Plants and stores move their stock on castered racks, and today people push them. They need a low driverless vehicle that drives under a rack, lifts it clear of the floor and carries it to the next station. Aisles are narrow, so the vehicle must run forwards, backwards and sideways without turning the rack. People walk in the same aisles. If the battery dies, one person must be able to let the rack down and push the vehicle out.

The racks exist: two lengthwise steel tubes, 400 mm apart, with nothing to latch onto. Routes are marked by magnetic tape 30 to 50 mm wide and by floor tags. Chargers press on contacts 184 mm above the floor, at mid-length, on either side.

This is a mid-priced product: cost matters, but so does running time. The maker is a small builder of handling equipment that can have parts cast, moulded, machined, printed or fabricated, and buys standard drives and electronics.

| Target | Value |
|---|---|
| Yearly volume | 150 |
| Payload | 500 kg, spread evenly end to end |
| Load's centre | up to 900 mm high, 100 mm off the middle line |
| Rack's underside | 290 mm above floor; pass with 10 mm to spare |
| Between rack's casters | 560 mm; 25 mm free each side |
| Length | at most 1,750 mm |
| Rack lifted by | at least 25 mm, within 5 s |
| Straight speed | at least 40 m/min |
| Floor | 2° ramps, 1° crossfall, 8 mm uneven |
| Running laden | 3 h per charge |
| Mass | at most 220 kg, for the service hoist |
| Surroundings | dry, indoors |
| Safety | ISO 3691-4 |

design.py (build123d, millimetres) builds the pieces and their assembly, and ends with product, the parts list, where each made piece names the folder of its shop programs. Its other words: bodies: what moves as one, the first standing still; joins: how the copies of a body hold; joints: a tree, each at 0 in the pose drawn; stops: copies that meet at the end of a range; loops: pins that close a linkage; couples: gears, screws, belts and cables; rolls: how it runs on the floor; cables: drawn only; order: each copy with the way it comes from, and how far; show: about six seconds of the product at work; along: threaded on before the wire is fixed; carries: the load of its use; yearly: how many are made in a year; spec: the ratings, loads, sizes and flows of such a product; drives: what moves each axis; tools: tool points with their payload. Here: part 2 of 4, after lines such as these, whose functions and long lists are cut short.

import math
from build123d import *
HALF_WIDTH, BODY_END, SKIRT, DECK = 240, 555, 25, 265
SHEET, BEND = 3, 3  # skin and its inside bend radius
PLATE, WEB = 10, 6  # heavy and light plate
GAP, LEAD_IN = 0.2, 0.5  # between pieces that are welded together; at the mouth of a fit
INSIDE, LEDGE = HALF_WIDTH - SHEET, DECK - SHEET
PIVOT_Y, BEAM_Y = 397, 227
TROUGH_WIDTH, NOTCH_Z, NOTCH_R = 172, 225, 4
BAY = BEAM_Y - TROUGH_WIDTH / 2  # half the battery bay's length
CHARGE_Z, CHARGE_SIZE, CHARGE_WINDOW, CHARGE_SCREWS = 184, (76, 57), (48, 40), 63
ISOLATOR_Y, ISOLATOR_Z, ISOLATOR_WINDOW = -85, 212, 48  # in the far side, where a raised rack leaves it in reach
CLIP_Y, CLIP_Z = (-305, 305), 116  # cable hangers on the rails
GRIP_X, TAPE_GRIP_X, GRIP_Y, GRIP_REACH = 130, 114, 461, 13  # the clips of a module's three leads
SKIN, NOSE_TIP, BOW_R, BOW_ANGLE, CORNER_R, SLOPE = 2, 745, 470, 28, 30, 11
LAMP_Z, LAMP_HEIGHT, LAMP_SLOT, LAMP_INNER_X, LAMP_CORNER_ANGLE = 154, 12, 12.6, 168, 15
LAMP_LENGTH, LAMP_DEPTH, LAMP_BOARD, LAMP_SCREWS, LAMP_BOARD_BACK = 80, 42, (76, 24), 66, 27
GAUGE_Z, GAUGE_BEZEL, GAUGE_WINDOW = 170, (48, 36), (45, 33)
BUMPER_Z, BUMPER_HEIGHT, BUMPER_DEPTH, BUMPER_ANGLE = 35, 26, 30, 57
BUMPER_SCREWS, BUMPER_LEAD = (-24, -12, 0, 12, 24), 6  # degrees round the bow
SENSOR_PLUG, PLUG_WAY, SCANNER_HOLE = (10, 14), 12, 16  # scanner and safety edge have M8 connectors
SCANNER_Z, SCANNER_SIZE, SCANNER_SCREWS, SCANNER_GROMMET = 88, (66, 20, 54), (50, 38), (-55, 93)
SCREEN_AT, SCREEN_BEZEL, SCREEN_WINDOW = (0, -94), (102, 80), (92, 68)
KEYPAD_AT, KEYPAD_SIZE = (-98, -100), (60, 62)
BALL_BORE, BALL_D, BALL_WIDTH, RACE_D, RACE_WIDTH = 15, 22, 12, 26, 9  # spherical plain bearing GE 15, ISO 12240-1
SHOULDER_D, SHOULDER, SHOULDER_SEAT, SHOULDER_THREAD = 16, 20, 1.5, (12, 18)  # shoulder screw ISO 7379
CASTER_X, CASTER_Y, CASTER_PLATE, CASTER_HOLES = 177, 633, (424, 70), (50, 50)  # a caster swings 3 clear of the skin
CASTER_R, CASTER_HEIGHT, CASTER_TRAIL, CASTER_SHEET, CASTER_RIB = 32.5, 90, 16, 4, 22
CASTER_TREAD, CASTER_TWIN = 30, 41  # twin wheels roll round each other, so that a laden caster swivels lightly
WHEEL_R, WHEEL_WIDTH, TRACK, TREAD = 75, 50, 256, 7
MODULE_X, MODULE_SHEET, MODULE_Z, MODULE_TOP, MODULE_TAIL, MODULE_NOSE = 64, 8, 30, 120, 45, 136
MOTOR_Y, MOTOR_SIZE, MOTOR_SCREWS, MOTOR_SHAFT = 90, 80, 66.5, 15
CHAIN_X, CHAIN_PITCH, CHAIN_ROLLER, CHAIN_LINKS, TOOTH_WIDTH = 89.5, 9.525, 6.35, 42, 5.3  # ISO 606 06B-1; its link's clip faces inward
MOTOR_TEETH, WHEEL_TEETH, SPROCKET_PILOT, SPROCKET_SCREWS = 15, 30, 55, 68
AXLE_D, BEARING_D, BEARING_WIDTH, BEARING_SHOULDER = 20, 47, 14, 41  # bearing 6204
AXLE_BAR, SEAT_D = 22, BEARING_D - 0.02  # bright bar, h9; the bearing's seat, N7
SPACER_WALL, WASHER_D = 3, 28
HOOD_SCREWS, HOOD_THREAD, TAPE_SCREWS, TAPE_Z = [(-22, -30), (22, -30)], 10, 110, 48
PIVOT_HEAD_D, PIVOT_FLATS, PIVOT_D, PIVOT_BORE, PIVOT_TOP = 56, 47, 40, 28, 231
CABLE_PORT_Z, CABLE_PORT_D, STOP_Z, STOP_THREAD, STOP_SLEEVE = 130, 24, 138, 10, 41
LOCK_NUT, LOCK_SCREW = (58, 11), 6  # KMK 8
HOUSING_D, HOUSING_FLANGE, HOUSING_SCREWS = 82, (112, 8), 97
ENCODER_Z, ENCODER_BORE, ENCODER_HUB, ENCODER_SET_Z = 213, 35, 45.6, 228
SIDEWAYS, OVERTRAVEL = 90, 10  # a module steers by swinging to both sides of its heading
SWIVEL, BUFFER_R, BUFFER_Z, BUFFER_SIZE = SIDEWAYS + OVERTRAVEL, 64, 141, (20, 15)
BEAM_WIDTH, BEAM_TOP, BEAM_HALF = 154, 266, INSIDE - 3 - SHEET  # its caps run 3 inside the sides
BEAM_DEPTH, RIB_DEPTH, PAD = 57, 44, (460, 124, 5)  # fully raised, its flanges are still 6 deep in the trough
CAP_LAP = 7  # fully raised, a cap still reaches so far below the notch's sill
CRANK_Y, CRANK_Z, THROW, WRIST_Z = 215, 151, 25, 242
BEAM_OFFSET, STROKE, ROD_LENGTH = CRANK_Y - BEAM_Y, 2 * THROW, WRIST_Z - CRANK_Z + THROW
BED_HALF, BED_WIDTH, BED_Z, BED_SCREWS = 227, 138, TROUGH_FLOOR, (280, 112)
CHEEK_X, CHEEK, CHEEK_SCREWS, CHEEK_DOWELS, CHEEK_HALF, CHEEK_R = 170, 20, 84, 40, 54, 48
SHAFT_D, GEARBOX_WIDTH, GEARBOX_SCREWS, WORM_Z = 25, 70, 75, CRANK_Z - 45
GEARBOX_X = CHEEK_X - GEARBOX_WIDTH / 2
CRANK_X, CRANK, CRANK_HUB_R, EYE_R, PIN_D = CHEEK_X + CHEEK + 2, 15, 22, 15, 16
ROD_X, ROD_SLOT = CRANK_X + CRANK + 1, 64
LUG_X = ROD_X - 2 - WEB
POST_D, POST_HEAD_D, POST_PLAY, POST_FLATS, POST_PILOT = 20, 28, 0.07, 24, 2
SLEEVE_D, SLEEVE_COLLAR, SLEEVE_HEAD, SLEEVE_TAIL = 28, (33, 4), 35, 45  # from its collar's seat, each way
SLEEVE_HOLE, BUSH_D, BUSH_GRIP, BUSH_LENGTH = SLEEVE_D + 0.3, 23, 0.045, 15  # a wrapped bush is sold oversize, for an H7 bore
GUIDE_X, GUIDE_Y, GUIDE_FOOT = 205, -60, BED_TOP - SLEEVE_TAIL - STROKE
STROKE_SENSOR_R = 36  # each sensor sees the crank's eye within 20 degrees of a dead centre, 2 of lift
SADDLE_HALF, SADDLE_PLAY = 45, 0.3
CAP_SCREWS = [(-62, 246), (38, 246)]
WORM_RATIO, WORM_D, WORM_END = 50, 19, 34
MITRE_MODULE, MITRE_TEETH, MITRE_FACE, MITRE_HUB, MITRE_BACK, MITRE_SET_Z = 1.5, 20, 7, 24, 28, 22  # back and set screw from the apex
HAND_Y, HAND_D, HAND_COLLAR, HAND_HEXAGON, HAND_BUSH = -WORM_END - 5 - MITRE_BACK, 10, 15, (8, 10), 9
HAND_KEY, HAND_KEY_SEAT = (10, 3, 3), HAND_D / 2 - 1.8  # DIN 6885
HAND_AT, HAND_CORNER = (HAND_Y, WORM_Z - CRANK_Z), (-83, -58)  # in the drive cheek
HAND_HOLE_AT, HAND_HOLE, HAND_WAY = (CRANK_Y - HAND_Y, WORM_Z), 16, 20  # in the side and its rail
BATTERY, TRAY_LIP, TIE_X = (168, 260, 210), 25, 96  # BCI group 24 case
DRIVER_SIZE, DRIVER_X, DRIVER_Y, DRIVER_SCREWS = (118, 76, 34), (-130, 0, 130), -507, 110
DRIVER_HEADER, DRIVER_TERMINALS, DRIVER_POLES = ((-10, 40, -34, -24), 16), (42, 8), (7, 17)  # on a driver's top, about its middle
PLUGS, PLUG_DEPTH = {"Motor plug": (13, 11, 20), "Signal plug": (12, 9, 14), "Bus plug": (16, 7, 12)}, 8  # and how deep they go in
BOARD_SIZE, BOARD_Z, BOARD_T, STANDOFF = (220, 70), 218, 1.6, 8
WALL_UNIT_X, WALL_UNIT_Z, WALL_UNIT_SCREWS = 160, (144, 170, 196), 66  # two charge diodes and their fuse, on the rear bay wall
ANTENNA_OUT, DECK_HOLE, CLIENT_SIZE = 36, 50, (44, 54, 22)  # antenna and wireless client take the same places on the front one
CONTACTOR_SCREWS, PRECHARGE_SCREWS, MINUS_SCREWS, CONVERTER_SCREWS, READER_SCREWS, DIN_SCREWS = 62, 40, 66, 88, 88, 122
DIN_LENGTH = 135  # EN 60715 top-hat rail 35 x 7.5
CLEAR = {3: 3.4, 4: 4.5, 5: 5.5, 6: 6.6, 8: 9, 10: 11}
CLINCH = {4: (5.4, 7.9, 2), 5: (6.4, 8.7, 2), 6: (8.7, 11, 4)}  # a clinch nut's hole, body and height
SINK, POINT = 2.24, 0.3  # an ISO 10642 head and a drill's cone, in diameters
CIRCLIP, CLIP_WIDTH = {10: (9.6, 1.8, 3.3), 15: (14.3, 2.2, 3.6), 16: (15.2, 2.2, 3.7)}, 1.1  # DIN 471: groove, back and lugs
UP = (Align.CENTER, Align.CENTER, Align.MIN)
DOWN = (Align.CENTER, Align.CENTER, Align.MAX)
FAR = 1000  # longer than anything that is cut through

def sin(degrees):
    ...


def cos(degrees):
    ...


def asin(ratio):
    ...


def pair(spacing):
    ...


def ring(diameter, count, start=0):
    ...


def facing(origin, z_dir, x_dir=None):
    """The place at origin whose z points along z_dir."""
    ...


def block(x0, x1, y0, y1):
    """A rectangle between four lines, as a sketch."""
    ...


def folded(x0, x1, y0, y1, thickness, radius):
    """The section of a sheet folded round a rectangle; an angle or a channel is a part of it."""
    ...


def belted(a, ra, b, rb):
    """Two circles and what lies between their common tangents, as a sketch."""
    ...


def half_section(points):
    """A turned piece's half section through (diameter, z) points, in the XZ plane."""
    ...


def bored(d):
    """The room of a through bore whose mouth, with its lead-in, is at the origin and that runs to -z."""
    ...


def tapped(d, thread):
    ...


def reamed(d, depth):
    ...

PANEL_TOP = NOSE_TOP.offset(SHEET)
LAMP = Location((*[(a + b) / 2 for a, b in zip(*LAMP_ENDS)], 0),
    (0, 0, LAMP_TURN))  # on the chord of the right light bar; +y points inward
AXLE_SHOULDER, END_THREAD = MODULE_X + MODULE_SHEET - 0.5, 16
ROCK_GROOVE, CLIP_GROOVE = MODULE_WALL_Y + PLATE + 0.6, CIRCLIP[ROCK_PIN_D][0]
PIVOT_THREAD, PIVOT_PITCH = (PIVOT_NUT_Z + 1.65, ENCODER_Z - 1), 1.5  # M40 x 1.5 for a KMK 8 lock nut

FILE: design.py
# ---------------------------------------------------------------- jack

def make_jack_bed():
    with BuildPart() as bed:
        with BuildSketch():
            with Locations((0, BEAM_OFFSET)):
                RectangleRounded(2 * BED_HALF, BED_WIDTH, 6)
                RectangleRounded(BED_SCREWS[0] - 40, BED_WIDTH - 56, 20, mode=Mode.SUBTRACT)
                with GridLocations(*BED_SCREWS, 2, 2):
                    Circle(CLEAR[6] / 2, mode=Mode.SUBTRACT)
            with GridLocations(2 * BED_HALF, 0, 2, 1):
                RectangleRounded(2 * (BED_HALF - ROD_X + 4), ROD_SLOT, 5, mode=Mode.SUBTRACT)
            with GridLocations(2 * CHEEK_X + CHEEK, CHEEK_SCREWS, 2, 2):
                Circle(CLEAR[8] / 2, mode=Mode.SUBTRACT)
            with GridLocations(2 * CHEEK_X + CHEEK, CHEEK_DOWELS, 2, 2):
                Circle(6 / 2, mode=Mode.SUBTRACT)
            with Locations((-GUIDE_X, GUIDE_Y), (GUIDE_X, GUIDE_Y)):
                Circle(SLEEVE_HOLE / 2, mode=Mode.SUBTRACT)
        extrude(amount=PLATE)
    return bed.part


def make_guide_sleeve():
    """Welded round its collar, which stands on z = 0. A bush is pressed into each end."""
    (collar, height), d = SLEEVE_COLLAR, SLEEVE_D
    with BuildPart() as sleeve:
        revolve(half_section([
            (BUSH_D + 1, -SLEEVE_TAIL), (d - 1, -SLEEVE_TAIL), (d, 0.5 - SLEEVE_TAIL), (d, 0), (collar, 0), (collar, height),
            (d, height), (d, SLEEVE_HEAD - 0.5), (d - 1, SLEEVE_HEAD), (BUSH_D + 1, SLEEVE_HEAD), (BUSH_D, SLEEVE_HEAD - 0.5),
            (BUSH_D, 0.5 - SLEEVE_TAIL)]), Axis.Z)
    return sleeve.part


CHEEK_TOP, CHEEK_ROUND, CHEEK_THREAD, DOWEL_DEPTH, CAP_SEAT = BED_Z - CRANK_Z, 35, 17, 14, (11, 7)


def cheek(corner=(-CHEEK_HALF, -CHEEK_R), radius=CHEEK_ROUND):
    """A bearing plate about the crankshaft, its outer face on z = 0 and its top toward +y; one lower corner may stand out."""
    with BuildPart() as plate:
        with BuildSketch() as outline:
            Polygon(corner, (CHEEK_HALF, corner[1]), (CHEEK_HALF, CHEEK_TOP), (-CHEEK_HALF, CHEEK_TOP), align=None)
            fillet(outline.vertices().group_by(Axis.Y)[0].sort_by(Axis.X)[0], radius)
            fillet(outline.vertices().group_by(Axis.Y)[0].sort_by(Axis.X)[-1], CHEEK_ROUND)
        extrude(amount=-CHEEK)
        CounterBoreHole(BEARING_SHOULDER / 2, SEAT_D / 2, BEARING_WIDTH)
        chamfer(plate.edges().filter_by(GeomType.CIRCLE).group_by(Axis.Z)[-1].filter_by(lambda e: abs(e.radius - SEAT_D / 2) < 0.01),
            LEAD_IN)
        with Locations(*[facing((x, CHEEK_TOP, -CHEEK / 2), (0, 1, 0)) for x in pair(CHEEK_SCREWS)]):
            add(tapped(8, CHEEK_THREAD), mode=Mode.SUBTRACT)
        with Locations(*[facing((x, CHEEK_TOP, -CHEEK / 2), (0, 1, 0)) for x in pair(CHEEK_DOWELS)]):
            add(reamed(6, DOWEL_DEPTH), mode=Mode.SUBTRACT)
    return plate.part


def make_drive_cheek():
    with BuildPart() as plate:
        add(cheek(HAND_CORNER, 13))
        with PolarLocations(GEARBOX_SCREWS / 2, 4, 45):
            CounterBoreHole(CLEAR[6] / 2, CAP_SEAT[0] / 2, CAP_SEAT[1])
        with Locations(Pos(*HAND_AT), facing((*HAND_AT, -CHEEK), (0, 0, -1))):
            add(bored(HAND_D + 2), mode=Mode.SUBTRACT)
    return plate.part


HAND_SHOULDER = CHEEK_X - GEARBOX_X - 1.1  # against its inner bush's flange
HAND_GROOVE = HAND_SHOULDER + CHEEK + 2.2
HAND_START, HAND_END = MITRE_BACK - 15, HAND_GROOVE + 3 + HAND_HEXAGON[1]


def hand_shaft_blank():
    """The hand shaft as it leaves the lathe, along z from the gears' apex."""
    seat, run, groove = HAND_D - 0.02, HAND_D - 0.04, CIRCLIP[HAND_D][0]
    with BuildPart() as shaft:
        revolve(half_section([
            (0, HAND_START), (seat - 1, HAND_START), (seat, HAND_START + 0.5), (seat, MITRE_BACK), (HAND_COLLAR, MITRE_BACK),
            (HAND_COLLAR, HAND_SHOULDER), (run, HAND_SHOULDER), (run, HAND_GROOVE), (groove, HAND_GROOVE),
            (groove, HAND_GROOVE + CLIP_WIDTH), (run, HAND_GROOVE + CLIP_WIDTH), (run, HAND_END - 1.3), (run - 2.6, HAND_END),
            (0, HAND_END)]), Axis.Z)
    return shaft.part


def make_hand_shaft():  # its keyway toward +x
    across, length = HAND_HEXAGON
    with BuildPart() as shaft:
        add(hand_shaft_blank())
        with BuildSketch(Plane.XY.offset(HAND_END)):
            Circle(HAND_D)
            RegularPolygon(across / 2, 6, major_radius=False, mode=Mode.SUBTRACT)
        extrude(amount=-length, mode=Mode.SUBTRACT)
        with BuildSketch(Plane.YZ.offset(HAND_KEY_SEAT)):
            with Locations((0, MITRE_SET_Z)):
                SlotOverall(*HAND_KEY[:2], rotation=90)
        extrude(amount=HAND_D, mode=Mode.SUBTRACT)
    return shaft.part


def make_sensor_cheek():
    with BuildPart() as plate:
        add(cheek())
        with GridLocations(0, 2 * STROKE_SENSOR_R, 1, 2):
            Hole(12 / 2)  # M12 x 1
    return plate.part


SHAFT_SHOULDER, SHAFT_END = CHEEK_X + CHEEK - BEARING_WIDTH, CRANK_X + CRANK
DRIVE_KEY, DRIVE_KEY_SEAT, CRANK_KEY, CRANK_KEY_SEAT = (50, 8, 7), SHAFT_D / 2 - 4, (14, 6, 6), AXLE_D / 2 - 3.5  # DIN 6885
CRANK_KEY_X = CRANK_X + CRANK / 2 - 0.5


def make_crankshaft():  # along z, its keyways toward +x
    half = [(SHAFT_D - 0.02, SHAFT_SHOULDER - 0.5), (SHAFT_D - 1.02, SHAFT_SHOULDER), (AXLE_D - 0.02, SHAFT_SHOULDER),
        (AXLE_D - 0.02, SHAFT_END - 0.5), (AXLE_D - 1.02, SHAFT_END), (0, SHAFT_END)]
    with BuildPart() as shaft:
        revolve(half_section([(d, -z) for d, z in half[::-1]] + half), Axis.Z)
        with BuildSketch(Plane.YZ.offset(DRIVE_KEY_SEAT)):
            with Locations((0, GEARBOX_X)):
                SlotOverall(*DRIVE_KEY[:2], rotation=90)
        extrude(amount=SHAFT_D, mode=Mode.SUBTRACT)
        with BuildSketch(Plane.YZ.offset(CRANK_KEY_SEAT)):
            with GridLocations(0, 2 * CRANK_KEY_X + CRANK, 1, 2):
                SlotCenterToCenter(CRANK_KEY[0] + CRANK, CRANK_KEY[1], rotation=90)
        extrude(amount=SHAFT_D, mode=Mode.SUBTRACT)
    return shaft.part


KEYWAY_TOP = AXLE_D / 2 + 2.8


def make_crank():  # its keyway toward +x, its pin toward -x
    with BuildPart() as crank:
        extrude(belted((0, 0), CRANK_HUB_R, (-THROW, 0), EYE_R), CRANK, dir=(0, 0, 1))
        with Locations(facing((0, 0, 0), (0, 0, -1))):
            add(bored(AXLE_D), mode=Mode.SUBTRACT)
        with Locations((-THROW, 0, CRANK)):
            add(bored(PIN_D), mode=Mode.SUBTRACT)
        Box(KEYWAY_TOP, CRANK_KEY[1], FAR, align=(Align.MIN, Align.CENTER, Align.CENTER), mode=Mode.SUBTRACT)
        with Locations(facing((CRANK_HUB_R, 0, CRANK / 2), (1, 0, 0))):
            Hole(6 / 2, CRANK_HUB_R - KEYWAY_TOP)
    return crank.part


PIN_GROOVE = ROD_X - CRANK_X + PLATE + 0.2


def make_crank_pin():
    run, end = PIN_D - 0.04, PIN_GROOVE + 3.8
    with BuildPart() as pin:
        revolve(half_section([
            (0, 0.5), (PIN_D - 1, 0.5), (PIN_D + 0.04, 1.5), (PIN_D + 0.04, CRANK), (run, CRANK + 0.5), (run, PIN_GROOVE),
            (CLIP_GROOVE, PIN_GROOVE),
            (CLIP_GROOVE, PIN_GROOVE + CLIP_WIDTH), (run, PIN_GROOVE + CLIP_WIDTH), (run, end - 0.6), (run - 1.2, end), (0, end)]),
            Axis.Z)
    return pin.part


def make_rod():
    with BuildPart() as rod:
        with BuildSketch():
            SlotCenterPoint((ROD_LENGTH / 2, 0), (ROD_LENGTH, 0), 2 * EYE_R)
        extrude(amount=PLATE)
        with Locations((0, 0, PLATE), (ROD_LENGTH, 0, PLATE)):
            add(bored(PIN_D + 2), mode=Mode.SUBTRACT)
    return rod.part


WRIST_SPIGOT, PULLER_THREAD = 12, 10


def make_wrist_pin():  # from the inner lug's back to the beam's end, where the cap keeps it in
    d, tip, end = PIN_D - 0.04, WRIST_SPIGOT - 0.04, BEAM_HALF - LUG_X - 0.2
    with BuildPart() as pin:
        revolve(half_section([(0, 0), (tip - 2, 0), (tip, 1), (tip, WEB), (d - 1.2, WEB), (d, WEB + 0.6), (d, end - 0.5), (d - 1, end),
            (0, end)]), Axis.Z)
        with Locations((0, 0, end)):
            add(tapped(6, PULLER_THREAD), mode=Mode.SUBTRACT)  # to draw it out by
    return pin.part


BEAM_UNDER, BEAM_FOOT, RIB_FOOT, CAP_FOOT = BEAM_TOP - WEB, BEAM_TOP - BEAM_DEPTH, BEAM_TOP - RIB_DEPTH, NOTCH_Z - STROKE - CAP_LAP


def make_beam():
    with BuildPart() as beam:
        with BuildSketch(Plane.YZ):
            add(folded(BEAM_OFFSET - BEAM_WIDTH / 2, BEAM_OFFSET + BEAM_WIDTH / 2, 0, BEAM_TOP, WEB, 8))
            add(block(-FAR, FAR, BEAM_FOOT, FAR), mode=Mode.INTERSECT)
        extrude(amount=BEAM_HALF, both=True)
        with Locations(*[facing((x, GUIDE_Y, BEAM_UNDER), (0, 0, -1)) for x in pair(2 * GUIDE_X)]):
            CounterBoreHole(CLEAR[8] / 2, POST_HEAD_D / 2, POST_PILOT)  # the guide posts' seats
    return beam.part


def make_beam_end():  # about the beam's middle line
    half = BEAM_WIDTH / 2 - WEB - GAP
    with BuildPart() as end:
        with BuildSketch(Plane.YZ) as outline:
            add(block(BEAM_OFFSET - half, BEAM_OFFSET + half, RIB_FOOT, BEAM_UNDER))
            fillet(outline.vertices().group_by(Axis.Y)[-1], 8.5)
            with Locations(*CAP_SCREWS):
                Circle(4 / 2, mode=Mode.SUBTRACT)
        extrude(amount=WEB)
        with Locations(facing((0, 0, WRIST_Z), (-1, 0, 0)), facing((WEB, 0, WRIST_Z), (1, 0, 0))):
            add(bored(PIN_D), mode=Mode.SUBTRACT)
    return end.part


def make_beam_lug():
    with BuildPart() as lug:
        with BuildSketch(Plane.YZ) as outline:
            add(block(-24, 24, RIB_FOOT, BEAM_UNDER))
            fillet(outline.vertices().group_by(Axis.Y)[0], 14)
        extrude(amount=WEB)
        with Locations(facing((WEB, 0, WRIST_Z), (1, 0, 0))):
            add(bored(WRIST_SPIGOT), mode=Mode.SUBTRACT)
    return lug.part


def make_rod_saddle():  # centres the rod's eye as the beam is lowered, and rests on it while the wrist pin goes in
    r = EYE_R + SADDLE_PLAY
    with BuildPart() as saddle:
        with BuildSketch(Plane.YZ):
            add(block(-SADDLE_HALF, SADDLE_HALF, RIB_FOOT, BEAM_UNDER))
            with Locations((0, WRIST_Z)):
                Circle(r, mode=Mode.SUBTRACT)
                flank = [(r * cos(45) + run, r * sin(45) - run) for run in (SADDLE_HALF, 0)]
                Polygon(*flank, *[(-y, z) for y, z in flank[::-1]], align=None, mode=Mode.SUBTRACT)
        extrude(amount=SHEET / 2, both=True)
    return saddle.part


def make_beam_cap():
    """One flat face that slides behind the side's notch and keeps it shut at every height; its screws lie on y = 0."""
    with BuildPart() as cap:
        with BuildSketch() as outline:
            add(block(*pair(BEAM_WIDTH), CAP_FOOT - CAP_SCREWS[0][1], BEAM_TOP - CAP_SCREWS[0][1]))
            fillet(outline.vertices(), 3)
        extrude(amount=SHEET)
        with Locations(*[(y - BEAM_OFFSET, 0, SHEET) for y, _ in CAP_SCREWS]):
            CounterSinkHole(CLEAR[4] / 2, SINK * 4 / 2, counter_sink_angle=90)
    return cap.part


PAD_CORNER, PAD_HOLES = 6, [((x, GUIDE_Y - BEAM_OFFSET), 16) for x in pair(2 * GUIDE_X)]  # over the guide posts' screws


def make_beam_pad():
    with BuildPart() as pad:
        with BuildSketch():
            RectangleRounded(*PAD[:2], PAD_CORNER)
            for at, d in PAD_HOLES:
                with Locations(at):
                    Circle(d / 2, mode=Mode.SUBTRACT)
        extrude(amount=PAD[2])
    return pad.part


GUIDE_SHOULDER, GUIDE_TOP = BEAM_UNDER - 10, BEAM_UNDER + POST_PILOT


def make_guide_post():
    d, head = POST_D - POST_PLAY, POST_HEAD_D - 0.03
    with BuildPart() as post:
        revolve(half_section([
            (0, GUIDE_FOOT), (d - 2, GUIDE_FOOT), (d, GUIDE_FOOT + 1), (d, GUIDE_SHOULDER), (head - 1, GUIDE_SHOULDER),
            (head, GUIDE_SHOULDER + 0.5), (head, GUIDE_TOP - 0.5), (head - 1, GUIDE_TOP), (0, GUIDE_TOP)]), Axis.Z)
        with Locations((0, 0, GUIDE_TOP)):
            add(tapped(8, END_THREAD), mode=Mode.SUBTRACT)
        with Locations(*[(0, y, BEAM_UNDER - 1) for y in pair(POST_FLATS + POST_D)]):
            Box(POST_HEAD_D, POST_D, POST_D, align=DOWN, mode=Mode.SUBTRACT)  # spanner flats
    return post.part


# ---------------------------------------------------------------- standard parts

def screw(d, length, head):
    """A socket screw: "cap" ISO 4762, "button" ISO 7380, "sunk" ISO 10642 or "set" ISO 4026."""
    tip = [(d, 0.1 * d - length), (0.8 * d, -length), (0, -length)]
    cap, button = {3: (5.5, 5.7), 4: (7, 7.6), 5: (8.5, 9.5), 6: (10, 10.5), 8: (13, 14), 10: (16, 17.5)}[d]
    top, key, outline = {
        "cap": (d, 0.75 * d, [(0, d), (cap - 0.15 * d, d), (cap, 0.9 * d), (cap, 0), (d, 0)]),
        "button": (0.55 * d, 0.62 * d,
            [(0, 0.55 * d), (0.8 * d, 0.55 * d), (0.72 * button, 0.42 * d), (0.9 * button, 0.22 * d), (button, 0.08 * d), (button, 0),
                (d, 0)]),
        "sunk": (0, 0.62 * d, [(0, 0), (SINK * d, 0), (d, (1 - SINK) * d / 2)]),
        "set": (0, 0.5 * d, [(0, 0), (d, 0)])}[head]
    with BuildPart() as part:
        revolve(half_section(outline + tip), Axis.Z)
        with BuildSketch(Plane.XY.offset(top)):
            RegularPolygon(key / 2, 6, major_radius=False)
        extrude(amount=-0.4 * d, mode=Mode.SUBTRACT)
    return part.part


def nut(d, across, height):
    with BuildPart() as part:
        with BuildSketch():
            RegularPolygon(across / 2, 6, major_radius=False)
            Circle(d / 2, mode=Mode.SUBTRACT)
        extrude(amount=height)
    return part.part


MOTOR_BOLT = 20


def hex_bolt(length):  # ISO 4017 M6, where only a spanner has room
    with BuildPart() as bolt:
        with BuildSketch():
            RegularPolygon(10 / 2, 6, major_radius=False)
        extrude(amount=4)
        revolve(half_section([(0, 0), (6, 0), (6, 0.6 - length), (4.8, -length), (0, -length)]), Axis.Z)
    return bolt.part


def make_shoulder_screw():  # its shoulder stands on z = 0
    (d, length), top = SHOULDER_THREAD, SHOULDER + 10
    with BuildPart() as part:
        revolve(half_section([
            (0, -length), (d - 2, -length), (d, 1 - length), (d, -4), (9.6, -4), (9.6, 0), (SHOULDER_D - 1.02, 0), (SHOULDER_D - 0.02, 0.5),
            (SHOULDER_D - 0.02, SHOULDER), (24, SHOULDER), (24, top - 1), (22, top), (0, top)]), Axis.Z)
        with BuildSketch(Plane.XY.offset(top)):
            RegularPolygon(8 / 2, 6, major_radius=False)
        extrude(amount=-6.6, mode=Mode.SUBTRACT)
    return part.part


def make_tie_nut():
    with BuildPart() as part:
        add(nut(6, 10, 5.2))
        revolve(half_section([(6, 5.2), (9.4, 5.2), (8, 7), (6, 7)]), Axis.Z)  # the nylon ring's collar
    return part.part


def tube(bore, outside, length):
    with BuildPart() as part:
        Cylinder(outside / 2, length, align=UP)
        Hole(bore / 2)
    return part.part


def dowel(d, length):
    with BuildPart() as part:
        Cylinder(d / 2, length, align=UP)
        chamfer(part.edges().filter_by(GeomType.CIRCLE), 0.1 * d)
    return part.part


def key(length, width, height):
    with BuildPart() as part:
        with BuildSketch():
            SlotOverall(length, width)
        extrude(amount=height)
    return part.part


def square_key(length, width, height):
    with BuildPart() as part:
        Box(length, width, height, align=UP)
    return part.part


def clinch_nut(d):
    shank, body, height = CLINCH[d]
    with BuildPart() as part:
        revolve(half_section([(d, -0.9), (shank, -0.9), (shank, 0), (body, 0), (body, height), (d, height)]), Axis.Z)
    return part.part


def standoff(d, across, length, stud):
    with BuildPart() as part:
        with BuildSketch():
            RegularPolygon(across / 2, 6, major_radius=False, rotation=30)
        extrude(amount=length)
        Cylinder(d / 2, stud, align=DOWN)
        with Locations((0, 0, length)):
            Hole(d / 2, stud)
    return part.part


def grommet(hole, bore, flange, panel):
    with BuildPart() as part:
        revolve(half_section([(bore, 2), (flange - 2, 2), (flange, 1), (flange, 0), (hole, 0), (hole, -panel), (flange, -panel),
            (flange, -panel - 1), (flange - 2, -panel - 2), (bore, -panel - 2)]), Axis.Z)
    return part.part


def make_hole_plug():  # its head lies on z = 0, and six fingers catch behind the side
    with BuildPart() as plug:
        revolve(half_section([(0, 1.5), (HAND_HOLE + 2, 1.5), (HAND_HOLE + 4, 1), (HAND_HOLE + 4, 0), (HAND_HOLE - 0.1, 0),
            (HAND_HOLE - 0.1, -SHEET), (HAND_HOLE + 0.7, -SHEET - 0.8), (HAND_HOLE - 1, -9), (HAND_HOLE - 2.4, -9), (HAND_HOLE - 2.4, 0),
            (0, 0)]), Axis.Z)
        with Locations((0, 0, -0.8)):
            with PolarLocations(HAND_HOLE / 2, 6):
                Box(6, 1.8, 9, align=DOWN, mode=Mode.SUBTRACT)
    return plug.part


MOTOR_LEAD, GRIP_BAND = 10, 1.2


def make_cable_grip():  # a P-clip, drawn closed; the lead runs along y and the screw is toward +x
    r = MOTOR_LEAD / 2 + GRIP_BAND
    with BuildPart() as clip:
        with BuildSketch(Plane.XZ):
            add(block(0, GRIP_REACH + 5, 0, 2 * GRIP_BAND))
            with Locations((0, r)):
                Circle(r)
                Circle(MOTOR_LEAD / 2, mode=Mode.SUBTRACT)
        extrude(amount=5, both=True)
        with Locations((GRIP_REACH, 0)):
            Hole(4.4 / 2)
    return clip.part


def make_tie_rod():
    with BuildPart() as rod:
        Cylinder(6 / 2, TIE_LENGTH, align=DOWN)
    return rod.part


def circlip(shaft):  # DIN 471
    groove, back, lugs = CIRCLIP[shaft]
    r = groove / 2
    with BuildPart() as clip:
        with BuildSketch():
            with Locations((0, 0.2 * back)):
                Circle(r + 0.8 * back)
            add(block(-4.5, 4.5, -FAR, 0))
            Circle(r + lugs, mode=Mode.INTERSECT)
            Circle(r, mode=Mode.SUBTRACT)
            add(block(-1.2, 1.2, -FAR, 0), mode=Mode.SUBTRACT)
            with Locations(*[(x, -r - 1.3) for x in pair(5.6)]):
                Circle(1.5 / 2, mode=Mode.SUBTRACT)
        extrude(amount=1)
    return clip.part


def make_rocker_bearing_inner():
    with BuildPart() as ball:
        Sphere(BALL_D / 2)
        Box(FAR, FAR, BALL_WIDTH, mode=Mode.INTERSECT)
        Hole(BALL_BORE / 2)
    return ball.part


def make_rocker_bearing_outer():
    with BuildPart() as race:
        Cylinder(RACE_D / 2, RACE_WIDTH)
        Sphere(BALL_D / 2 + 0.04, mode=Mode.SUBTRACT)
    return race.part


def flanged_bush(bore, length):
    with BuildPart() as bush:
        revolve(half_section([(bore, 1), (bore + 8, 1), (bore + 8, 0), (bore + 2, 0), (bore + 2, 1.8 - length), (bore + 1, 1 - length),
            (bore, 1 - length)]), Axis.Z)
    return bush.part


LOCK_SCREW_SEAT = facing((0, LOCK_NUT[0] / 2 - LOCK_SCREW, LOCK_NUT[1] / 2 + 1), (0, 1, 0))


def make_lock_nut():  # its screw presses a threaded steel insert onto the pivot's thread; nut and insert are one
    d, height = LOCK_NUT
    with BuildPart() as part:
        revolve(half_section([(PIVOT_D, 0), (49, 0), (d, 2.5), (d, height), (PIVOT_D, height)]), Axis.Z)
        with PolarLocations(d / 2, 4, 45):
            Box(5, 6, FAR, mode=Mode.SUBTRACT)
        with Locations(LOCK_SCREW_SEAT):
            Cylinder(LOCK_SCREW / 2, d, align=UP, mode=Mode.SUBTRACT)
    return part.part


def make_buffer():
    with BuildPart() as buffer:
        Cylinder(BUFFER_SIZE[0] / 2, BUFFER_SIZE[1], align=UP)
        fillet(buffer.edges().group_by(Axis.Z)[-1], 1.5)
        Cylinder(6 / 2, PLATE, align=DOWN)
    return buffer.part


# ---------------------------------------------------------------- bought units of the drive

def pitch_radius(teeth):
    return CHAIN_PITCH / 2 / sin(180 / teeth)


CHAIN_LEAN = asin((pitch_radius(MOTOR_TEETH) - pitch_radius(WHEEL_TEETH)) / MOTOR_Y)
CHAIN_RUN = MOTOR_Y * cos(CHAIN_LEAN) / CHAIN_PITCH  # a straight run, in pitches
MOTOR_PHASE = 90 - CHAIN_LEAN
WHEEL_PHASE = MOTOR_PHASE - (math.ceil(CHAIN_RUN) - CHAIN_RUN) * 360 / WHEEL_TEETH


def toothed_disc(teeth):
    """A tooth gap points along +x."""
    r, seat = pitch_radius(teeth), 0.51 * CHAIN_ROLLER
    with BuildSketch(mode=Mode.PRIVATE) as gap:
        with BuildLine():
            flank = r - seat * cos(60), seat * sin(60)
            ThreePointArc(flank, (r - seat, 0), (flank[0], -flank[1]))
            Polyline(flank, (flank[0] + 5 * sin(60), flank[1] + 5 * cos(60)), (flank[0] + 5 * sin(60), -flank[1] - 5 * cos(60)),
                (flank[0], -flank[1]))
        make_face()
    with BuildSketch(mode=Mode.PRIVATE) as disc:
        Circle(r + 1.9)
        with PolarLocations(0, teeth):
            add(gap.sketch, mode=Mode.SUBTRACT)
    return disc.sketch


SPROCKET_HUB, SPROCKET_BACK, SPROCKET_SET_Z, MOTOR_KEY_TOP = 34, 20 - TOOTH_WIDTH / 2, -10, MOTOR_SHAFT / 2 + 2


def make_motor_sprocket():
    with BuildPart() as sprocket:
        extrude(toothed_disc(MOTOR_TEETH), TOOTH_WIDTH / 2, both=True)
        Cylinder(SPROCKET_HUB / 2, SPROCKET_BACK, align=DOWN)
        Hole(MOTOR_SHAFT / 2)
        Box(MOTOR_KEY_TOP + 0.3, 5, FAR, align=(Align.MIN, Align.CENTER, Align.CENTER), mode=Mode.SUBTRACT)
        with Locations(facing((SPROCKET_HUB / 2, 0, SPROCKET_SET_Z), (1, 0, 0))):
            Hole(5 / 2, SPROCKET_HUB / 4)
    return sprocket.part


def make_wheel_sprocket():
    with BuildPart() as sprocket:
        extrude(toothed_disc(WHEEL_TEETH), TOOTH_WIDTH / 2, both=True)
        Hole(SPROCKET_PILOT / 2)
        with PolarLocations(SPROCKET_SCREWS / 2, 4):
            Hole(CLEAR[6] / 2)
    return sprocket.part


def chain_pins():
    """The pins step by one pitch, clockwise from the top of the motor's sprocket."""
    r1, r2 = pitch_radius(MOTOR_TEETH), pitch_radius(WHEEL_TEETH)
    wrap = WHEEL_TEETH * (0.5 - CHAIN_LEAN / 180)
    axle, pins = Vector(MOTOR_Y, 0), []
    for s in range(CHAIN_LINKS):
        if s < CHAIN_RUN:
            pins.append(Vector(s * CHAIN_PITCH, r1).rotate(Axis.Z, -CHAIN_LEAN))
        elif s < CHAIN_RUN + wrap:
            pins.append(axle + Vector(0, r2).rotate(Axis.Z, -CHAIN_LEAN - (s - CHAIN_RUN) * 360 / WHEEL_TEETH))
        elif s < 2 * CHAIN_RUN + wrap:
            pins.append(axle + Vector((CHAIN_RUN + wrap - s) * CHAIN_PITCH, -r2).rotate(Axis.Z, CHAIN_LEAN))
        else:
            pins.append(Vector(0, -r1).rotate(Axis.Z, CHAIN_LEAN - (s - 2 * CHAIN_RUN - wrap) * 360 / MOTOR_TEETH))
    return pins

def make_chain():
    # Rollers between two bands as wide as the links and pins
    r1, r2, height, between, over = pitch_radius(MOTOR_TEETH), pitch_radius(WHEEL_TEETH), 8.2, 5.72, 13.5
    with BuildPart() as chain:
        with BuildSketch():
            add(belted((0, 0), r1 + height / 2, (MOTOR_Y, 0), r2 + height / 2))
            add(belted((0, 0), r1 - height / 2, (MOTOR_Y, 0), r2 - height / 2), mode=Mode.SUBTRACT)
        extrude(amount=over / 2, both=True)
        Box(FAR, FAR, between, mode=Mode.SUBTRACT)
        with Locations(*chain_pins()):
            Cylinder(CHAIN_ROLLER / 2, between)
    return chain.part


MOTOR_PLUG = -56, -56, 108
MOTOR_FIXINGS = [(y - MOTOR_Y, z + WHEEL_R) for y in pair(MOTOR_SCREWS) for z in pair(MOTOR_SCREWS)]


def make_wheel_motor():
    with BuildPart() as motor:
        with BuildSketch(Plane.YZ.offset(MODULE_X)):  # gearhead
            with Locations((-MOTOR_Y, WHEEL_R)):
                RectangleRounded(MOTOR_SIZE, MOTOR_SIZE, 5)
        extrude(amount=-46)
        with BuildSketch(Plane.YZ.offset(MODULE_X - 46)) as stator:
            with Locations((-MOTOR_Y, WHEEL_R)):
                Rectangle(MOTOR_SIZE - 2, MOTOR_SIZE - 2)
            chamfer(stator.vertices(), 11)
        extrude(amount=-70)
        with Locations(facing((MODULE_X, -MOTOR_Y, WHEEL_R), (1, 0, 0))):
            Cylinder(64 / 2, 158, align=DOWN)  # cover of brake and encoder
            Cylinder(38 / 2, 2, align=UP)
            Cylinder(MOTOR_SHAFT / 2 + 0.05, 24, mode=Mode.SUBTRACT)
        with BuildSketch(Plane.YZ.offset(MODULE_X - 158)):  # the brake's latching release lever, toward the wheel arch
            add(belted((-MOTOR_Y, WHEEL_R), 10, (-MOTOR_Y - 22, WHEEL_R - 34), 6))
        extrude(amount=-4)
        with Locations(MOTOR_PLUG):
            Box(20, 28, 18, align=(Align.CENTER, Align.MAX, Align.CENTER))
        with Locations(*[facing((MODULE_X, y, z), (1, 0, 0)) for y, z in MOTOR_FIXINGS]):
            Hole(6 / 2, 12)
    return motor.part


def make_wheel_motor_shaft():  # with its key, and a shoulder for the sprocket
    with BuildPart() as shaft:
        with Locations((0, 0, 3)):
            Cylinder(MOTOR_SHAFT / 2, CHAIN_X - MODULE_X + 14.9, align=DOWN)
        with Locations((0, 0, -SPROCKET_BACK)):
            Cylinder(20 / 2, CHAIN_X - SPROCKET_BACK - MODULE_X - 2.2, align=DOWN)
        with BuildSketch(Plane.YZ):
            with Locations((0, -7.5)):
                SlotOverall(16, 5, rotation=90)
        extrude(amount=MOTOR_KEY_TOP)
    return shaft.part


GEARBOX_FIXINGS = [(y, z + CRANK_Z) for y, z in ring(GEARBOX_SCREWS, 4, 45)]
JACK_MOTOR_END, COLLAR_Z = 203, GEARBOX_WIDTH / 2 + 7
WORM_WHEEL, WORM_LENGTH = (2 * (CRANK_Z - WORM_Z) - WORM_D - 1, 16), 30


def make_jack_motor():
    with BuildPart() as motor:
        with Locations(facing((GEARBOX_X, 0, CRANK_Z), (1, 0, 0))):
            Cylinder(49, GEARBOX_WIDTH)  # worm wheel's case
        fillet(motor.edges().filter_by(GeomType.CIRCLE), 4)
        with Locations(facing((GEARBOX_X, -WORM_END, WORM_Z), (0, 1, 0), (1, 0, 0))):
            Cylinder(26, 130, align=UP)  # worm and planetary stage
        with Locations(facing((GEARBOX_X, JACK_MOTOR_END, WORM_Z), (0, 1, 0))):
            Cylinder(28, 25, align=UP)  # cover of the brake
        with BuildSketch(Plane.XZ.offset(-JACK_MOTOR_END)) as stator:
            with Locations((GEARBOX_X, WORM_Z)):
                Rectangle(60, 60)
            chamfer(stator.vertices(), 8)
        extrude(amount=110)
        with Locations(facing((GEARBOX_X, 0, CRANK_Z), (1, 0, 0))):
            Hole(40 / 2)
            Cylinder(WORM_WHEEL[0] / 2 + 1, WORM_WHEEL[1] + 2, mode=Mode.SUBTRACT)
        with Locations(facing((GEARBOX_X, 0, WORM_Z), (0, 1, 0))):
            Cylinder(WORM_D / 2 + 1, WORM_LENGTH + 0.2, mode=Mode.SUBTRACT)
            Cylinder(HAND_COLLAR / 2 + 0.05, 2 * WORM_END, mode=Mode.SUBTRACT)
        with Locations(*[facing((CHEEK_X, y, z), (1, 0, 0)) for y, z in GEARBOX_FIXINGS]):
            Hole(6 / 2, 14)
    return motor.part


def make_jack_motor_output():
    with BuildPart() as sleeve:
        Cylinder(39.9 / 2, GEARBOX_WIDTH - 1)
        Cylinder(WORM_WHEEL[0] / 2, WORM_WHEEL[1])
        with Locations((0, 0, -COLLAR_Z)):
            Cylinder(45 / 2, 12)  # its collar, with a set screw
        Cylinder(39.9 / 2, COLLAR_Z, align=DOWN)
        Hole(SHAFT_D / 2)
        with Locations(facing((0, 45 / 2, -COLLAR_Z), (0, 1, 0))):
            Hole(6 / 2, 45 / 2)
        Box(SHAFT_D / 2 + 3.3, DRIVE_KEY[1], FAR, align=(Align.MIN, Align.CENTER, Align.CENTER), mode=Mode.SUBTRACT)
    return sleeve.part


def make_jack_motor_worm():  # along z from the gears' apex, with its key and a shoulder for the gear
    with BuildPart() as worm:
        with Locations((0, 0, -HAND_Y)):
            Cylinder(WORM_D / 2, WORM_LENGTH)
        with Locations((0, 0, MITRE_BACK)):
            Cylinder(HAND_COLLAR / 2, 2 * WORM_END, align=UP)
            Cylinder(HAND_D / 2, MITRE_BACK - HAND_START, align=DOWN)
        with Locations(MITRE_KEY):
            add(key(*HAND_KEY))
    return worm.part


MITRE_KEY, MITRE_KEY_TOP = facing((HAND_KEY_SEAT, 0, MITRE_SET_Z), (1, 0, 0), (0, 0, 1)), HAND_KEY_SEAT + HAND_KEY[2]
MITRE_FLANK = (0.6, -1.25), (0.85, 0), (1.56, 1.1)  # half a gap's width and its height, in modules; an arc for the involute


def make_mitre_gear():  # its cone's apex is at the origin; a tooth gap and the keyway point along +x
    heel = MITRE_MODULE * MITRE_TEETH / 2 / sin(45)
    toe = heel - MITRE_FACE

    def on_tooth(along, height):
        rise = height * MITRE_MODULE * along / heel
        return 2 * (along + rise) * sin(45), (along - rise) * cos(45)

    front, back = on_tooth(toe, -2), on_tooth(heel, -2)
    with BuildPart() as gap:
        for along in (toe - 1, heel + 1):
            with BuildSketch(Plane((along * sin(45), 0, along * cos(45)), x_dir=(0, -1, 0), z_dir=(1, 0, 1))):
                flank = [Vector(point) * MITRE_MODULE * along / heel for point in MITRE_FLANK]
                with BuildLine():
                    ThreePointArc(*flank)
                    mirror(about=Plane.YZ)
                    for end in flank[::2]:
                        Line(end, (-end.X, end.Y))
                make_face()
        loft()
    with BuildPart() as gear:
        revolve(half_section([(HAND_D, front[1]), front, on_tooth(toe, 1), on_tooth(heel, 1), back, (MITRE_HUB, back[1]),
            (MITRE_HUB, MITRE_BACK), (HAND_D + 1, MITRE_BACK), (HAND_D, MITRE_BACK - 0.5)]), Axis.Z)
        with PolarLocations(0, MITRE_TEETH):
            add(gap.part, mode=Mode.SUBTRACT)
        Box(MITRE_KEY_TOP + 0.2, HAND_KEY[1], FAR, align=(Align.MIN, Align.CENTER, Align.CENTER), mode=Mode.SUBTRACT)
        with Locations(facing((MITRE_HUB / 2, 0, MITRE_SET_Z), (1, 0, 0))):
            Hole(4 / 2, MITRE_HUB / 2)
    return gear.part


SENSOR_LENGTH = 40


def make_stroke_sensor():  # its lock nut bears on z = 0, and its face lies flush with the cheek's
    with BuildPart() as sensor:
        with Locations((0, 0, -CHEEK)):
            Cylinder(12 / 2, SENSOR_LENGTH, align=UP)
        add(nut(12, 17, 4))
    return sensor.part


def make_encoder():  # it rides on its own bearings; the arm only keeps it from turning
    with BuildPart() as stator:
        with BuildSketch():
            SlotCenterToCenter(HOUSING_SCREWS, 14)
            with GridLocations(HOUSING_SCREWS, 0, 2, 1):
                Circle(CLEAR[4] / 2, mode=Mode.SUBTRACT)
        extrude(amount=2)
        Cylinder(76 / 2, 12, align=UP)
        Hole(ENCODER_HUB / 2 + 0.2)
    return stator.part


def make_encoder_rotor():  # stands on the pivot's shoulder
    with BuildPart() as rotor:
        with Locations((0, 0, PIVOT_THREAD[1])):
            add(tube(ENCODER_BORE, ENCODER_HUB, PIVOT_TOP - PIVOT_THREAD[1]))
        with Locations(facing((0, ENCODER_HUB / 2, ENCODER_SET_Z), (0, 1, 0))):
            Hole(4 / 2, ENCODER_HUB / 2)
    return rotor.part


TAPE_SIZE = 170, 25, 36


def make_tape_sensor():
    with BuildPart() as sensor:
        Box(*TAPE_SIZE, align=(Align.CENTER, Align.MAX, Align.CENTER))
        fillet(sensor.edges().filter_by(Axis.X), 2)
        with Locations(*[facing((x, 0, 0), (0, 1, 0)) for x in pair(TAPE_SCREWS)]):
            Hole(CLEAR[4] / 2)
    return sensor.part


CASTER_CROWN, CASTER_LEG, CASTER_PIN = -13, 10, 12
CASTER_AXLE = facing((0, CASTER_TRAIL, CASTER_R - CASTER_HEIGHT), (1, 0, 0))


def make_caster_top():
    with BuildPart() as top:
        with BuildSketch():
            RectangleRounded(CASTER_HOLES[0] + 18, CASTER_HOLES[1] + 18, 8)
            with GridLocations(*CASTER_HOLES, 2, 2):
                Circle(8.4 / 2, mode=Mode.SUBTRACT)
        extrude(amount=-CASTER_SHEET)
        low = CASTER_CROWN - CASTER_SHEET - 0.2
        revolve(half_section([(0, -CASTER_SHEET), (40, -CASTER_SHEET), (48, -8.4), (12, -8.4), (12, low), (20, low), (16, low - 2.5),
            (0, low - 2.5)]), Axis.Z)  # race and king pin
    return top.part


def make_caster_fork():  # one leg, between the wheels
    under_crown, end = CASTER_CROWN - CASTER_SHEET, (CASTER_TWIN + CASTER_TREAD) / 2 + 0.2
    with BuildPart() as fork:
        with BuildSketch(Plane.YZ):
            add(belted((0, under_crown), 22, (CASTER_TRAIL, CASTER_R - CASTER_HEIGHT), 13))
            add(block(-FAR, FAR, under_crown, FAR), mode=Mode.SUBTRACT)
            add(block(-11, 11, under_crown - 3, FAR), mode=Mode.SUBTRACT)  # round the king pin's head
        extrude(amount=CASTER_LEG / 2, both=True)
        revolve(half_section([(12.2, under_crown), (46, under_crown), (48, -8.5), (12.2, -8.5)]), Axis.Z)
        with Locations(CASTER_AXLE):
            Cylinder(CASTER_PIN / 2, 2 * end)
            with Locations((0, 0, -end - 1), (0, 0, end + 1)):
                Cylinder(9, 2)
    return fork.part


def make_caster_wheel():
    with BuildPart() as wheel:
        Cylinder(CASTER_R, CASTER_TREAD)
        fillet(wheel.edges().filter_by(GeomType.CIRCLE), 6)
        Hole(CASTER_PIN / 2 + 0.1)
    return wheel.part


# ---------------------------------------------------------------- bought units of the nose

BUMPER_RAIL = 7


def dovetail():
    """The rail that the rubber edge grips, bent round the bow."""
    with BuildPart(mode=Mode.PRIVATE) as rail:
        with BuildSketch(Plane.YZ.rotated((0, 0, 1 - BUMPER_ANGLE / 2))):
            Polygon((-BOW_R, -7), (-BOW_R, 7), (-BOW_R - BUMPER_RAIL, 10), (-BOW_R - BUMPER_RAIL, -10), align=None)
        revolve(axis=Axis.Z, revolution_arc=BUMPER_ANGLE - 2)
    return rail.part


def make_bumper_rail():
    with BuildPart() as rail:
        add(dovetail())
        with Locations(*[facing((BOW_R * sin(a), -BOW_R * cos(a), 0), (sin(a), -cos(a), 0)) for a in BUMPER_SCREWS]):
            Cylinder(4 / 2, 3 * BUMPER_RAIL, mode=Mode.SUBTRACT)
        with Locations(facing((BOW_R * sin(BUMPER_LEAD), -BOW_R * cos(BUMPER_LEAD) - 2, 0), (0, 1, 0))):
            Cylinder(SENSOR_PLUG[0] / 2, SENSOR_PLUG[1] + 2, align=UP)  # its socket stands through the skin
    return rail.part


def make_bumper():
    with BuildPart() as edge:
        with BuildSketch(Plane.YZ.rotated((0, 0, -BUMPER_ANGLE / 2))) as profile:
            add(block(-BOW_R - BUMPER_DEPTH, -BOW_R, *pair(BUMPER_HEIGHT)))
            fillet(profile.vertices().group_by(Axis.X)[0], 9)
        revolve(axis=Axis.Z, revolution_arc=BUMPER_ANGLE)
        add(dovetail(), mode=Mode.SUBTRACT)
    return edge.part


SCANNER_EYE, SCANNER_WINDOW = (0, -25), (-24, 6)


def make_scanner():  # its back lies on y = 0
    with BuildPart() as scanner:
        Box(*SCANNER_SIZE, align=(Align.CENTER, Align.MAX, Align.CENTER))
        fillet(scanner.edges().filter_by(Axis.Z).group_by(Axis.Y)[0], 5)
        with Locations(SCANNER_EYE):
            Cylinder(24, SCANNER_SIZE[2])
        with Locations((*SCANNER_EYE, SCANNER_WINDOW[0])):
            add(tube(44, 48.01, SCANNER_WINDOW[1] - SCANNER_WINDOW[0]), mode=Mode.SUBTRACT)
        with Locations(*[facing((x, 0, z), (0, 1, 0)) for x in pair(SCANNER_SCREWS[0]) for z in pair(SCANNER_SCREWS[1])]):
            Hole(4 / 2, 8)
    return scanner.part


def clip_in(bezel, window, proud, depth, panel):
    """An instrument whose two sprung barbs catch behind a panel; the panel's face is z = 0."""
    with BuildPart() as case:
        with BuildSketch():
            RectangleRounded(*bezel, 2)
        extrude(amount=proud)
        Box(window[0] - 0.4, window[1] - 0.4, depth, align=DOWN)
        with BuildSketch(Plane.YZ):
            Polygon((window[1] / 2 - 1, -panel), (window[1] / 2 - 1, -panel - 10), (window[1] / 2 + 0.6, -panel), align=None)
            mirror(about=Plane.YZ)
        extrude(amount=5, both=True)
    return case.part


GAUGE_FACE, SCREEN_FACE = (34, 16), (84, 60)


def make_gauge():
    with BuildPart() as gauge:
        add(clip_in(GAUGE_BEZEL, GAUGE_WINDOW, 3, 26, SKIN + 0.1))
        with Locations((0, 0, 2)):
            Box(*GAUGE_FACE, 1, align=UP, mode=Mode.SUBTRACT)
    return gauge.part


def make_screen():
    with BuildPart() as screen:
        add(clip_in(SCREEN_BEZEL, SCREEN_WINDOW, 6, 32, SHEET))
        with Locations((0, 0, 4.5)):
            Box(*SCREEN_FACE, 1.5, align=UP, mode=Mode.SUBTRACT)
    return screen.part


def glass(size):
    with BuildPart() as face:
        Box(*size, 1, align=UP)
    return face.part


def make_keypad():
    with BuildPart() as pad:
        with BuildSketch():
            RectangleRounded(*KEYPAD_SIZE, 4)
        extrude(amount=1.2)
        with BuildSketch(Plane.XY.offset(1.2)):
            with GridLocations(18, 14, 3, 4):
                RectangleRounded(13, 10, 2)
        extrude(amount=0.5)
    return pad.part


def operator(outline):
    """The head of a 22 mm panel device, on its threaded barrel."""
    with BuildPart() as head:
        revolve(half_section([(0, -14), (22, -14), (22, 0), *outline]), Axis.Z)
    return head.part


STOP_COLLAR, PLUNGER = 6, [(0, -8), (16, -8), (16, -5), (12, -5), (12, 0)]


def make_stop_collar():
    return operator([(29.5, 0), (29.5, STOP_COLLAR - 1), (27.5, STOP_COLLAR), *[(d, z + STOP_COLLAR) for d, z in PLUNGER[::-1]]])


def make_stop_head():
    with BuildPart() as head:
        revolve(half_section([*PLUNGER, (18, 0), (18, 4), (36, 4), (36, 14), (0, 14)]), Axis.Z)
        fillet(head.edges().filter_by(GeomType.CIRCLE).group_by(Axis.Z)[-1], 7)
    return head.part


def make_key_switch():
    with BuildPart() as switch:
        add(operator([(29.5, 0), (29.5, 6), (24, 9), (0, 9)]))
        with BuildSketch(Plane.XZ):  # the key's bow
            with Locations((0, 14)):
                RectangleRounded(22, 14, 5)
        extrude(amount=2, both=True)
    return switch.part


def make_start_button():
    return operator([(29.5, 0), (29.5, 3), (26, 5), (22, 5), (22, 4), (0, 4)])


def make_beacon():
    with BuildPart() as lamp:
        add(operator([(0, 0)]))
        with BuildSketch():
            RectangleRounded(42, 46, 5)
        extrude(amount=5)
        chamfer(lamp.edges().group_by(Axis.Z)[-1], 1.5)
    return lamp.part


BLOCK_DEPTH = 42


def make_contact_block():  # with the ring that draws the head onto the panel
    with BuildPart() as contacts:
        Cylinder(29 / 2, 14, align=DOWN)
        with Locations((0, 0, -14)):
            Box(29, 34, BLOCK_DEPTH - 14, align=DOWN)
        Hole(22 / 2, 12)
    return contacts.part


CHARGE_PROUD, CHARGE_STRIP, CHARGE_DEPTH, CHARGE_POLES = 5, (46, 14), 10, 24


def make_charge_plate():
    with BuildPart() as plate:
        with BuildSketch():
            RectangleRounded(*CHARGE_SIZE, 3)
        extrude(amount=CHARGE_PROUD)
        with BuildSketch():
            RectangleRounded(CHARGE_WINDOW[0] - 1, CHARGE_WINDOW[1] - 1, 3)
        extrude(amount=-CHARGE_DEPTH)
        with Locations((0, 0, CHARGE_PROUD)):
            with GridLocations(CHARGE_SCREWS, 0, 2, 1):
                CounterSinkHole(CLEAR[4] / 2, SINK * 4 / 2, counter_sink_angle=90)
            with GridLocations(0, CHARGE_POLES, 1, 2):
                add(make_charge_strip(), mode=Mode.SUBTRACT)
    return plate.part


def make_charge_strip():  # its terminal stud runs through the plate
    back = -CHARGE_PROUD - CHARGE_DEPTH
    with BuildPart() as strip:
        Box(*CHARGE_STRIP, 1, align=DOWN)
        revolve(half_section([(0, 0), (6, 0), (6, back), (12, back), (12, back - 4), (0, back - 4)]), Axis.Z)
    return strip.part


# ---------------------------------------------------------------- bought electrics

FOOT, TIE_LENGTH, STUD, ISOLATOR_DEPTH = 3, 235, (10, 8), 60
ISOLATOR_STUDS, CONTACTOR_STUDS, MINUS_STUDS, WALL_UNIT_STUDS = 24, 24, 30, 30
CONTACTOR_SIZE, PRECHARGE_SIZE, MINUS_SIZE, WALL_UNIT_SIZE = (44, 46, 56), (16, 28, 15), (22, 52, 18), (24, 54, 18)
POLES, BATTERY_SOCKET = {"plus": (50, -90), "minus": (50, 90)}, (-50, -90)


def footed(width, length, height, screws):
    """A case on a foot that two M4 screws hold; they lie along y."""
    with BuildPart() as case:
        with BuildSketch():
            RectangleRounded(min(width, 40), screws + 12, 4)
            with GridLocations(0, screws, 1, 2):
                Circle(CLEAR[4] / 2, mode=Mode.SUBTRACT)
        extrude(amount=FOOT)
        with BuildSketch():
            RectangleRounded(width, length, min(width, length) / 8)
        extrude(amount=height)
    return case.part


def studded(size, screws, spacing):
    with BuildPart() as unit:
        add(footed(*size, screws))
        with Locations((0, 0, size[2])):
            with GridLocations(0, spacing, 1, 2):
                Cylinder(STUD[0] / 2, STUD[1], align=UP)
    return unit.part


def make_isolator():  # its flange lies on the side, at z = 0, and its knob is sunk in it
    with BuildPart() as switch:
        with BuildSketch():
            RectangleRounded(*CHARGE_SIZE, 3)
        extrude(amount=CHARGE_PROUD)
        with BuildSketch():
            RectangleRounded(ISOLATOR_WINDOW - 1, ISOLATOR_WINDOW - 1, 3)
        extrude(amount=-ISOLATOR_DEPTH)
        with Locations((0, 0, CHARGE_PROUD)):
            Cylinder(42 / 2, 18, align=DOWN, mode=Mode.SUBTRACT)
            Box(8, 32, 18, align=DOWN)
            with GridLocations(CHARGE_SCREWS, 0, 2, 1):
                CounterSinkHole(CLEAR[4] / 2, SINK * 4 / 2, counter_sink_angle=90)
        with Locations(*[(x, 0, -ISOLATOR_DEPTH) for x in pair(ISOLATOR_STUDS)]):
            Cylinder(STUD[0] / 2, STUD[1], align=DOWN)
    return switch.part


ANTENNA_PUCK = DECK_HOLE - 4, 15


def make_antenna():  # its foot on z = 0; its puck, toward +x, lies flush in the deck
    seat = DECK - WALL_UNIT_Z[-1] - ANTENNA_PUCK[1]
    with BuildPart() as antenna:
        with BuildSketch():
            add(block(-8, 8, *pair(WALL_UNIT_SCREWS + 12)))
            add(block(0, seat, *pair(ANTENNA_PUCK[0])))
            with GridLocations(0, WALL_UNIT_SCREWS, 1, 2):
                Circle(CLEAR[4] / 2, mode=Mode.SUBTRACT)
        extrude(amount=FOOT)
        with Locations((seat, 0, 0)):
            Box(FOOT, ANTENNA_PUCK[0], ANTENNA_OUT + 12, align=(Align.MAX, Align.CENTER, Align.MIN))
        with Locations(facing((seat, 0, ANTENNA_OUT), (1, 0, 0))):
            Cylinder(ANTENNA_PUCK[0] / 2, ANTENNA_PUCK[1], align=UP)
            with Locations((0, 0, ANTENNA_PUCK[1] - SHEET)):
                Cylinder(DECK_HOLE / 2 + 5, 3, align=DOWN)  # its foam collar seals under the cover
    return antenna.part


WALL_UNIT_PITCH = WALL_UNIT_Z[1] - WALL_UNIT_Z[0]


def make_wireless_client():
    with BuildPart() as client:
        with BuildSketch():
            RectangleRounded(CLIENT_SIZE[0], WALL_UNIT_SCREWS + 12, 4)
            with GridLocations(WALL_UNIT_PITCH, WALL_UNIT_SCREWS, 2, 2):
                Circle(CLEAR[4] / 2, mode=Mode.SUBTRACT)
        extrude(amount=FOOT)
        Box(*CLIENT_SIZE, align=UP)
    return client.part


def latching_plug(width, height, length, play=0):
    """Its nose is at the origin and its lead leaves along +z. Two cut corners key it, and a sprung barb holds it."""
    with BuildPart() as plug:
        with BuildSketch() as face:
            Rectangle(width + 2 * play, height + 2 * play)
            chamfer(face.vertices().group_by(Axis.Y)[0], 2)
        extrude(amount=length)
        with BuildSketch(Plane.YZ):
            Polygon((height / 2 - 0.2, 0.5), (height / 2 + 0.5 + play, 5 + play), (height / 2 - 0.2, 5 + play), align=None)
        extrude(amount=2 + play, both=True)
    return plug.part


DRIVER_SOCKETS = {
    **{name: [facing((x, DRIVER_HEADER[0][3] - PLUG_DEPTH, DRIVER_SIZE[2] + DRIVER_HEADER[1] / 2), (0, 1, 0), (-1, 0, 0))]
        for name, x in (("Motor plug", 0), ("Signal plug", 31))},
    "Bus plug": [Pos(x, 30, DRIVER_SIZE[2] - 2) for x in pair(72)]}


def make_driver():  # its sockets and terminals are on top, under the end cover
    (length, width, top), (header, header_height), (terminal_x, terminal_height) = DRIVER_SIZE, DRIVER_HEADER, DRIVER_TERMINALS
    with BuildPart() as driver:
        add(footed(width, length - 20, top, DRIVER_SCREWS), rotation=(0, 0, 90))
        with BuildSketch(Plane.XY.offset(top)):
            add(block(*header))
        extrude(amount=header_height)
        with Locations(*[(x, y, top) for x in pair(2 * terminal_x) for y in DRIVER_POLES]):
            Box(10, 9, terminal_height, align=UP)  # spring terminals for DRIVE, in and out
        with Locations(*DRIVER_SOCKETS["Bus plug"]):
            Box(*[size + 4 for size in PLUGS["Bus plug"][:2]], PLUG_DEPTH, align=UP)
        for name, places in DRIVER_SOCKETS.items():
            with Locations(*places):
                add(latching_plug(*PLUGS[name], play=0.05), mode=Mode.SUBTRACT)
    return driver.part


TAPE_COUPLING_HALF, TAPE_PLUG_THREAD = 26, 6


def make_tape_socket():  # M8, IEC 61076-2-104; it meets its plug on z = 0
    with BuildPart() as socket:
        Cylinder(SENSOR_PLUG[0] / 2, TAPE_COUPLING_HALF, align=DOWN)
        chamfer(socket.edges().group_by(Axis.Z)[0], 2)
        Hole(8 / 2, TAPE_PLUG_THREAD + 2)
    return socket.part


def make_tape_plug():
    with BuildPart() as plug:
        Cylinder(SENSOR_PLUG[0] / 2, TAPE_COUPLING_HALF, align=UP)
        chamfer(plug.edges().group_by(Axis.Z)[-1], 2)
        Cylinder(8 / 2, TAPE_PLUG_THREAD, align=DOWN)
    return plug.part


def make_battery():
    with BuildPart() as battery:
        with BuildSketch():
            RectangleRounded(*BATTERY[:2], 8)
        extrude(amount=BATTERY[2])
        with Locations(*[(*at, BATTERY[2]) for at in POLES.values()]):
            Cylinder(9, 16, align=UP)
        with Locations((*BATTERY_SOCKET, BATTERY[2])):
            Box(16, 16, 12, align=UP)  # its data socket
    return battery.part


def make_din_rail():
    with BuildPart() as rail:
        with BuildSketch(Plane.YZ):
            add(block(-13.5, 13.5, 0, 7.5))
            add(block(-17.5, 17.5, 6.5, 7.5))
            add(block(-12.5, 12.5, 1, 7.5), mode=Mode.SUBTRACT)
        extrude(amount=DIN_LENGTH / 2, both=True)
        with GridLocations(DIN_SCREWS, 0, 2, 1):
            Hole(CLEAR[4] / 2)
    return rail.part


def din_unit(width, depth, height):
    """A case whose foot clips round the rail's flanges."""
    with BuildPart() as case:
        with BuildSketch(Plane.YZ) as outline:
            add(block(*pair(depth), 4, height))
            chamfer(outline.vertices().group_by(Axis.Y)[-1], 6)
            add(block(-16.9, 16.9, 0, 7.5), mode=Mode.SUBTRACT)
            add(block(-17.5, 17.5, 6.5, 7.5), mode=Mode.SUBTRACT)
        extrude(amount=width / 2, both=True)
    return case.part


# ---------------------------------------------------------------- places

HOME, TURN = Location(), Rot(0, 0, 180)
ENDS = {"front": HOME, "rear": TURN}
SIDES = (1, -1)
FLIP = Rot(180, 0, 0)
MODULE, JACK = Pos(0, -PIVOT_Y, 0), Pos(0, -CRANK_Y, 0)
HALVES = MODULE, MODULE * TURN
CHAIN = facing((CHAIN_X, -MOTOR_Y, WHEEL_R), (1, 0, 0), (0, 1, 0))
PINION = CHAIN * Rot(0, 0, MOTOR_PHASE)
WHEEL = CHAIN * Pos(MOTOR_Y, 0, 0) * Rot(0, 0, WHEEL_PHASE)
WORM = JACK * facing((GEARBOX_X, HAND_Y, WORM_Z), (0, 1, 0), (0, 0, -1))
HAND = JACK * facing((GEARBOX_X, HAND_Y, WORM_Z), (1, 0, 0), (0, 0, -1)) * Rot(0, 0, 180 / MITRE_TEETH)
PANEL = PANEL_TOP.location
LAMPS = Pos(0, 0, LAMP_Z) * LAMP, Pos(0, 0, LAMP_Z) * Rot(0, 180, 0) * LAMP
LAMP_BOARDS = [lamp * Pos(0, LAMP_BOARD_BACK, -side * (LAMP_HEIGHT / 2 + BOARD_T)) * Rot(0, 90 - 90 * side, 0)
    for lamp, side in zip(LAMPS, SIDES)]  # their LEDs stand up in the guides
GAUGE = facing((0, -NOSE_TIP, GAUGE_Z), (0, -1, 0), (1, 0, 0))
BOARD = facing((0, -BODY_END - STANDOFF, BOARD_Z), (0, -1, 0), (1, 0, 0))
CHARGE = facing((-HALF_WIDTH, 0, CHARGE_Z), (-1, 0, 0), (0, 1, 0))
ISOLATOR = facing((HALF_WIDTH, ISOLATOR_Y, ISOLATOR_Z), (1, 0, 0), (0, 1, 0))
WALL_UNITS = [facing((WALL_UNIT_X, BAY - SHEET, z), (0, -1, 0), (0, 0, 1)) for z in WALL_UNIT_Z]
CLIENT, ANTENNA = TURN * WALL_UNITS[0] * Pos(WALL_UNIT_PITCH / 2, 0), TURN * WALL_UNITS[-1]
STOP_ARM = MODULE * facing((0, -PIVOT_FLATS / 2, STOP_Z), (0, -1, 0))
BUFFERS = [MODULE * Rot(0, 0, side * OVERTRAVEL)
    * facing((side * BUFFER_R, STOP_THREAD / 2 + SPACER_WALL + BUFFER_SIZE[1], BUFFER_Z), (0, -1, 0), (1, 0, 0)) for side in (-1, 1)]
HANGERS = [Pos(side * (INSIDE - WEB), CLIP_Y[0], CLIP_Z) * (HOME if side > 0 else TURN) for side in SIDES]
CASTERS = [(side * end * CASTER_X, -end * CASTER_Y, CASTER_HEIGHT) for end in SIDES for side in SIDES]
DIN_UNITS = {"Safety relay": (-130, 45, 90, 110), "Output module": (-164, 22.5, 90, 110),
    "Terminal block": (-197, 42, 90, 85)}  # x, width, depth, height
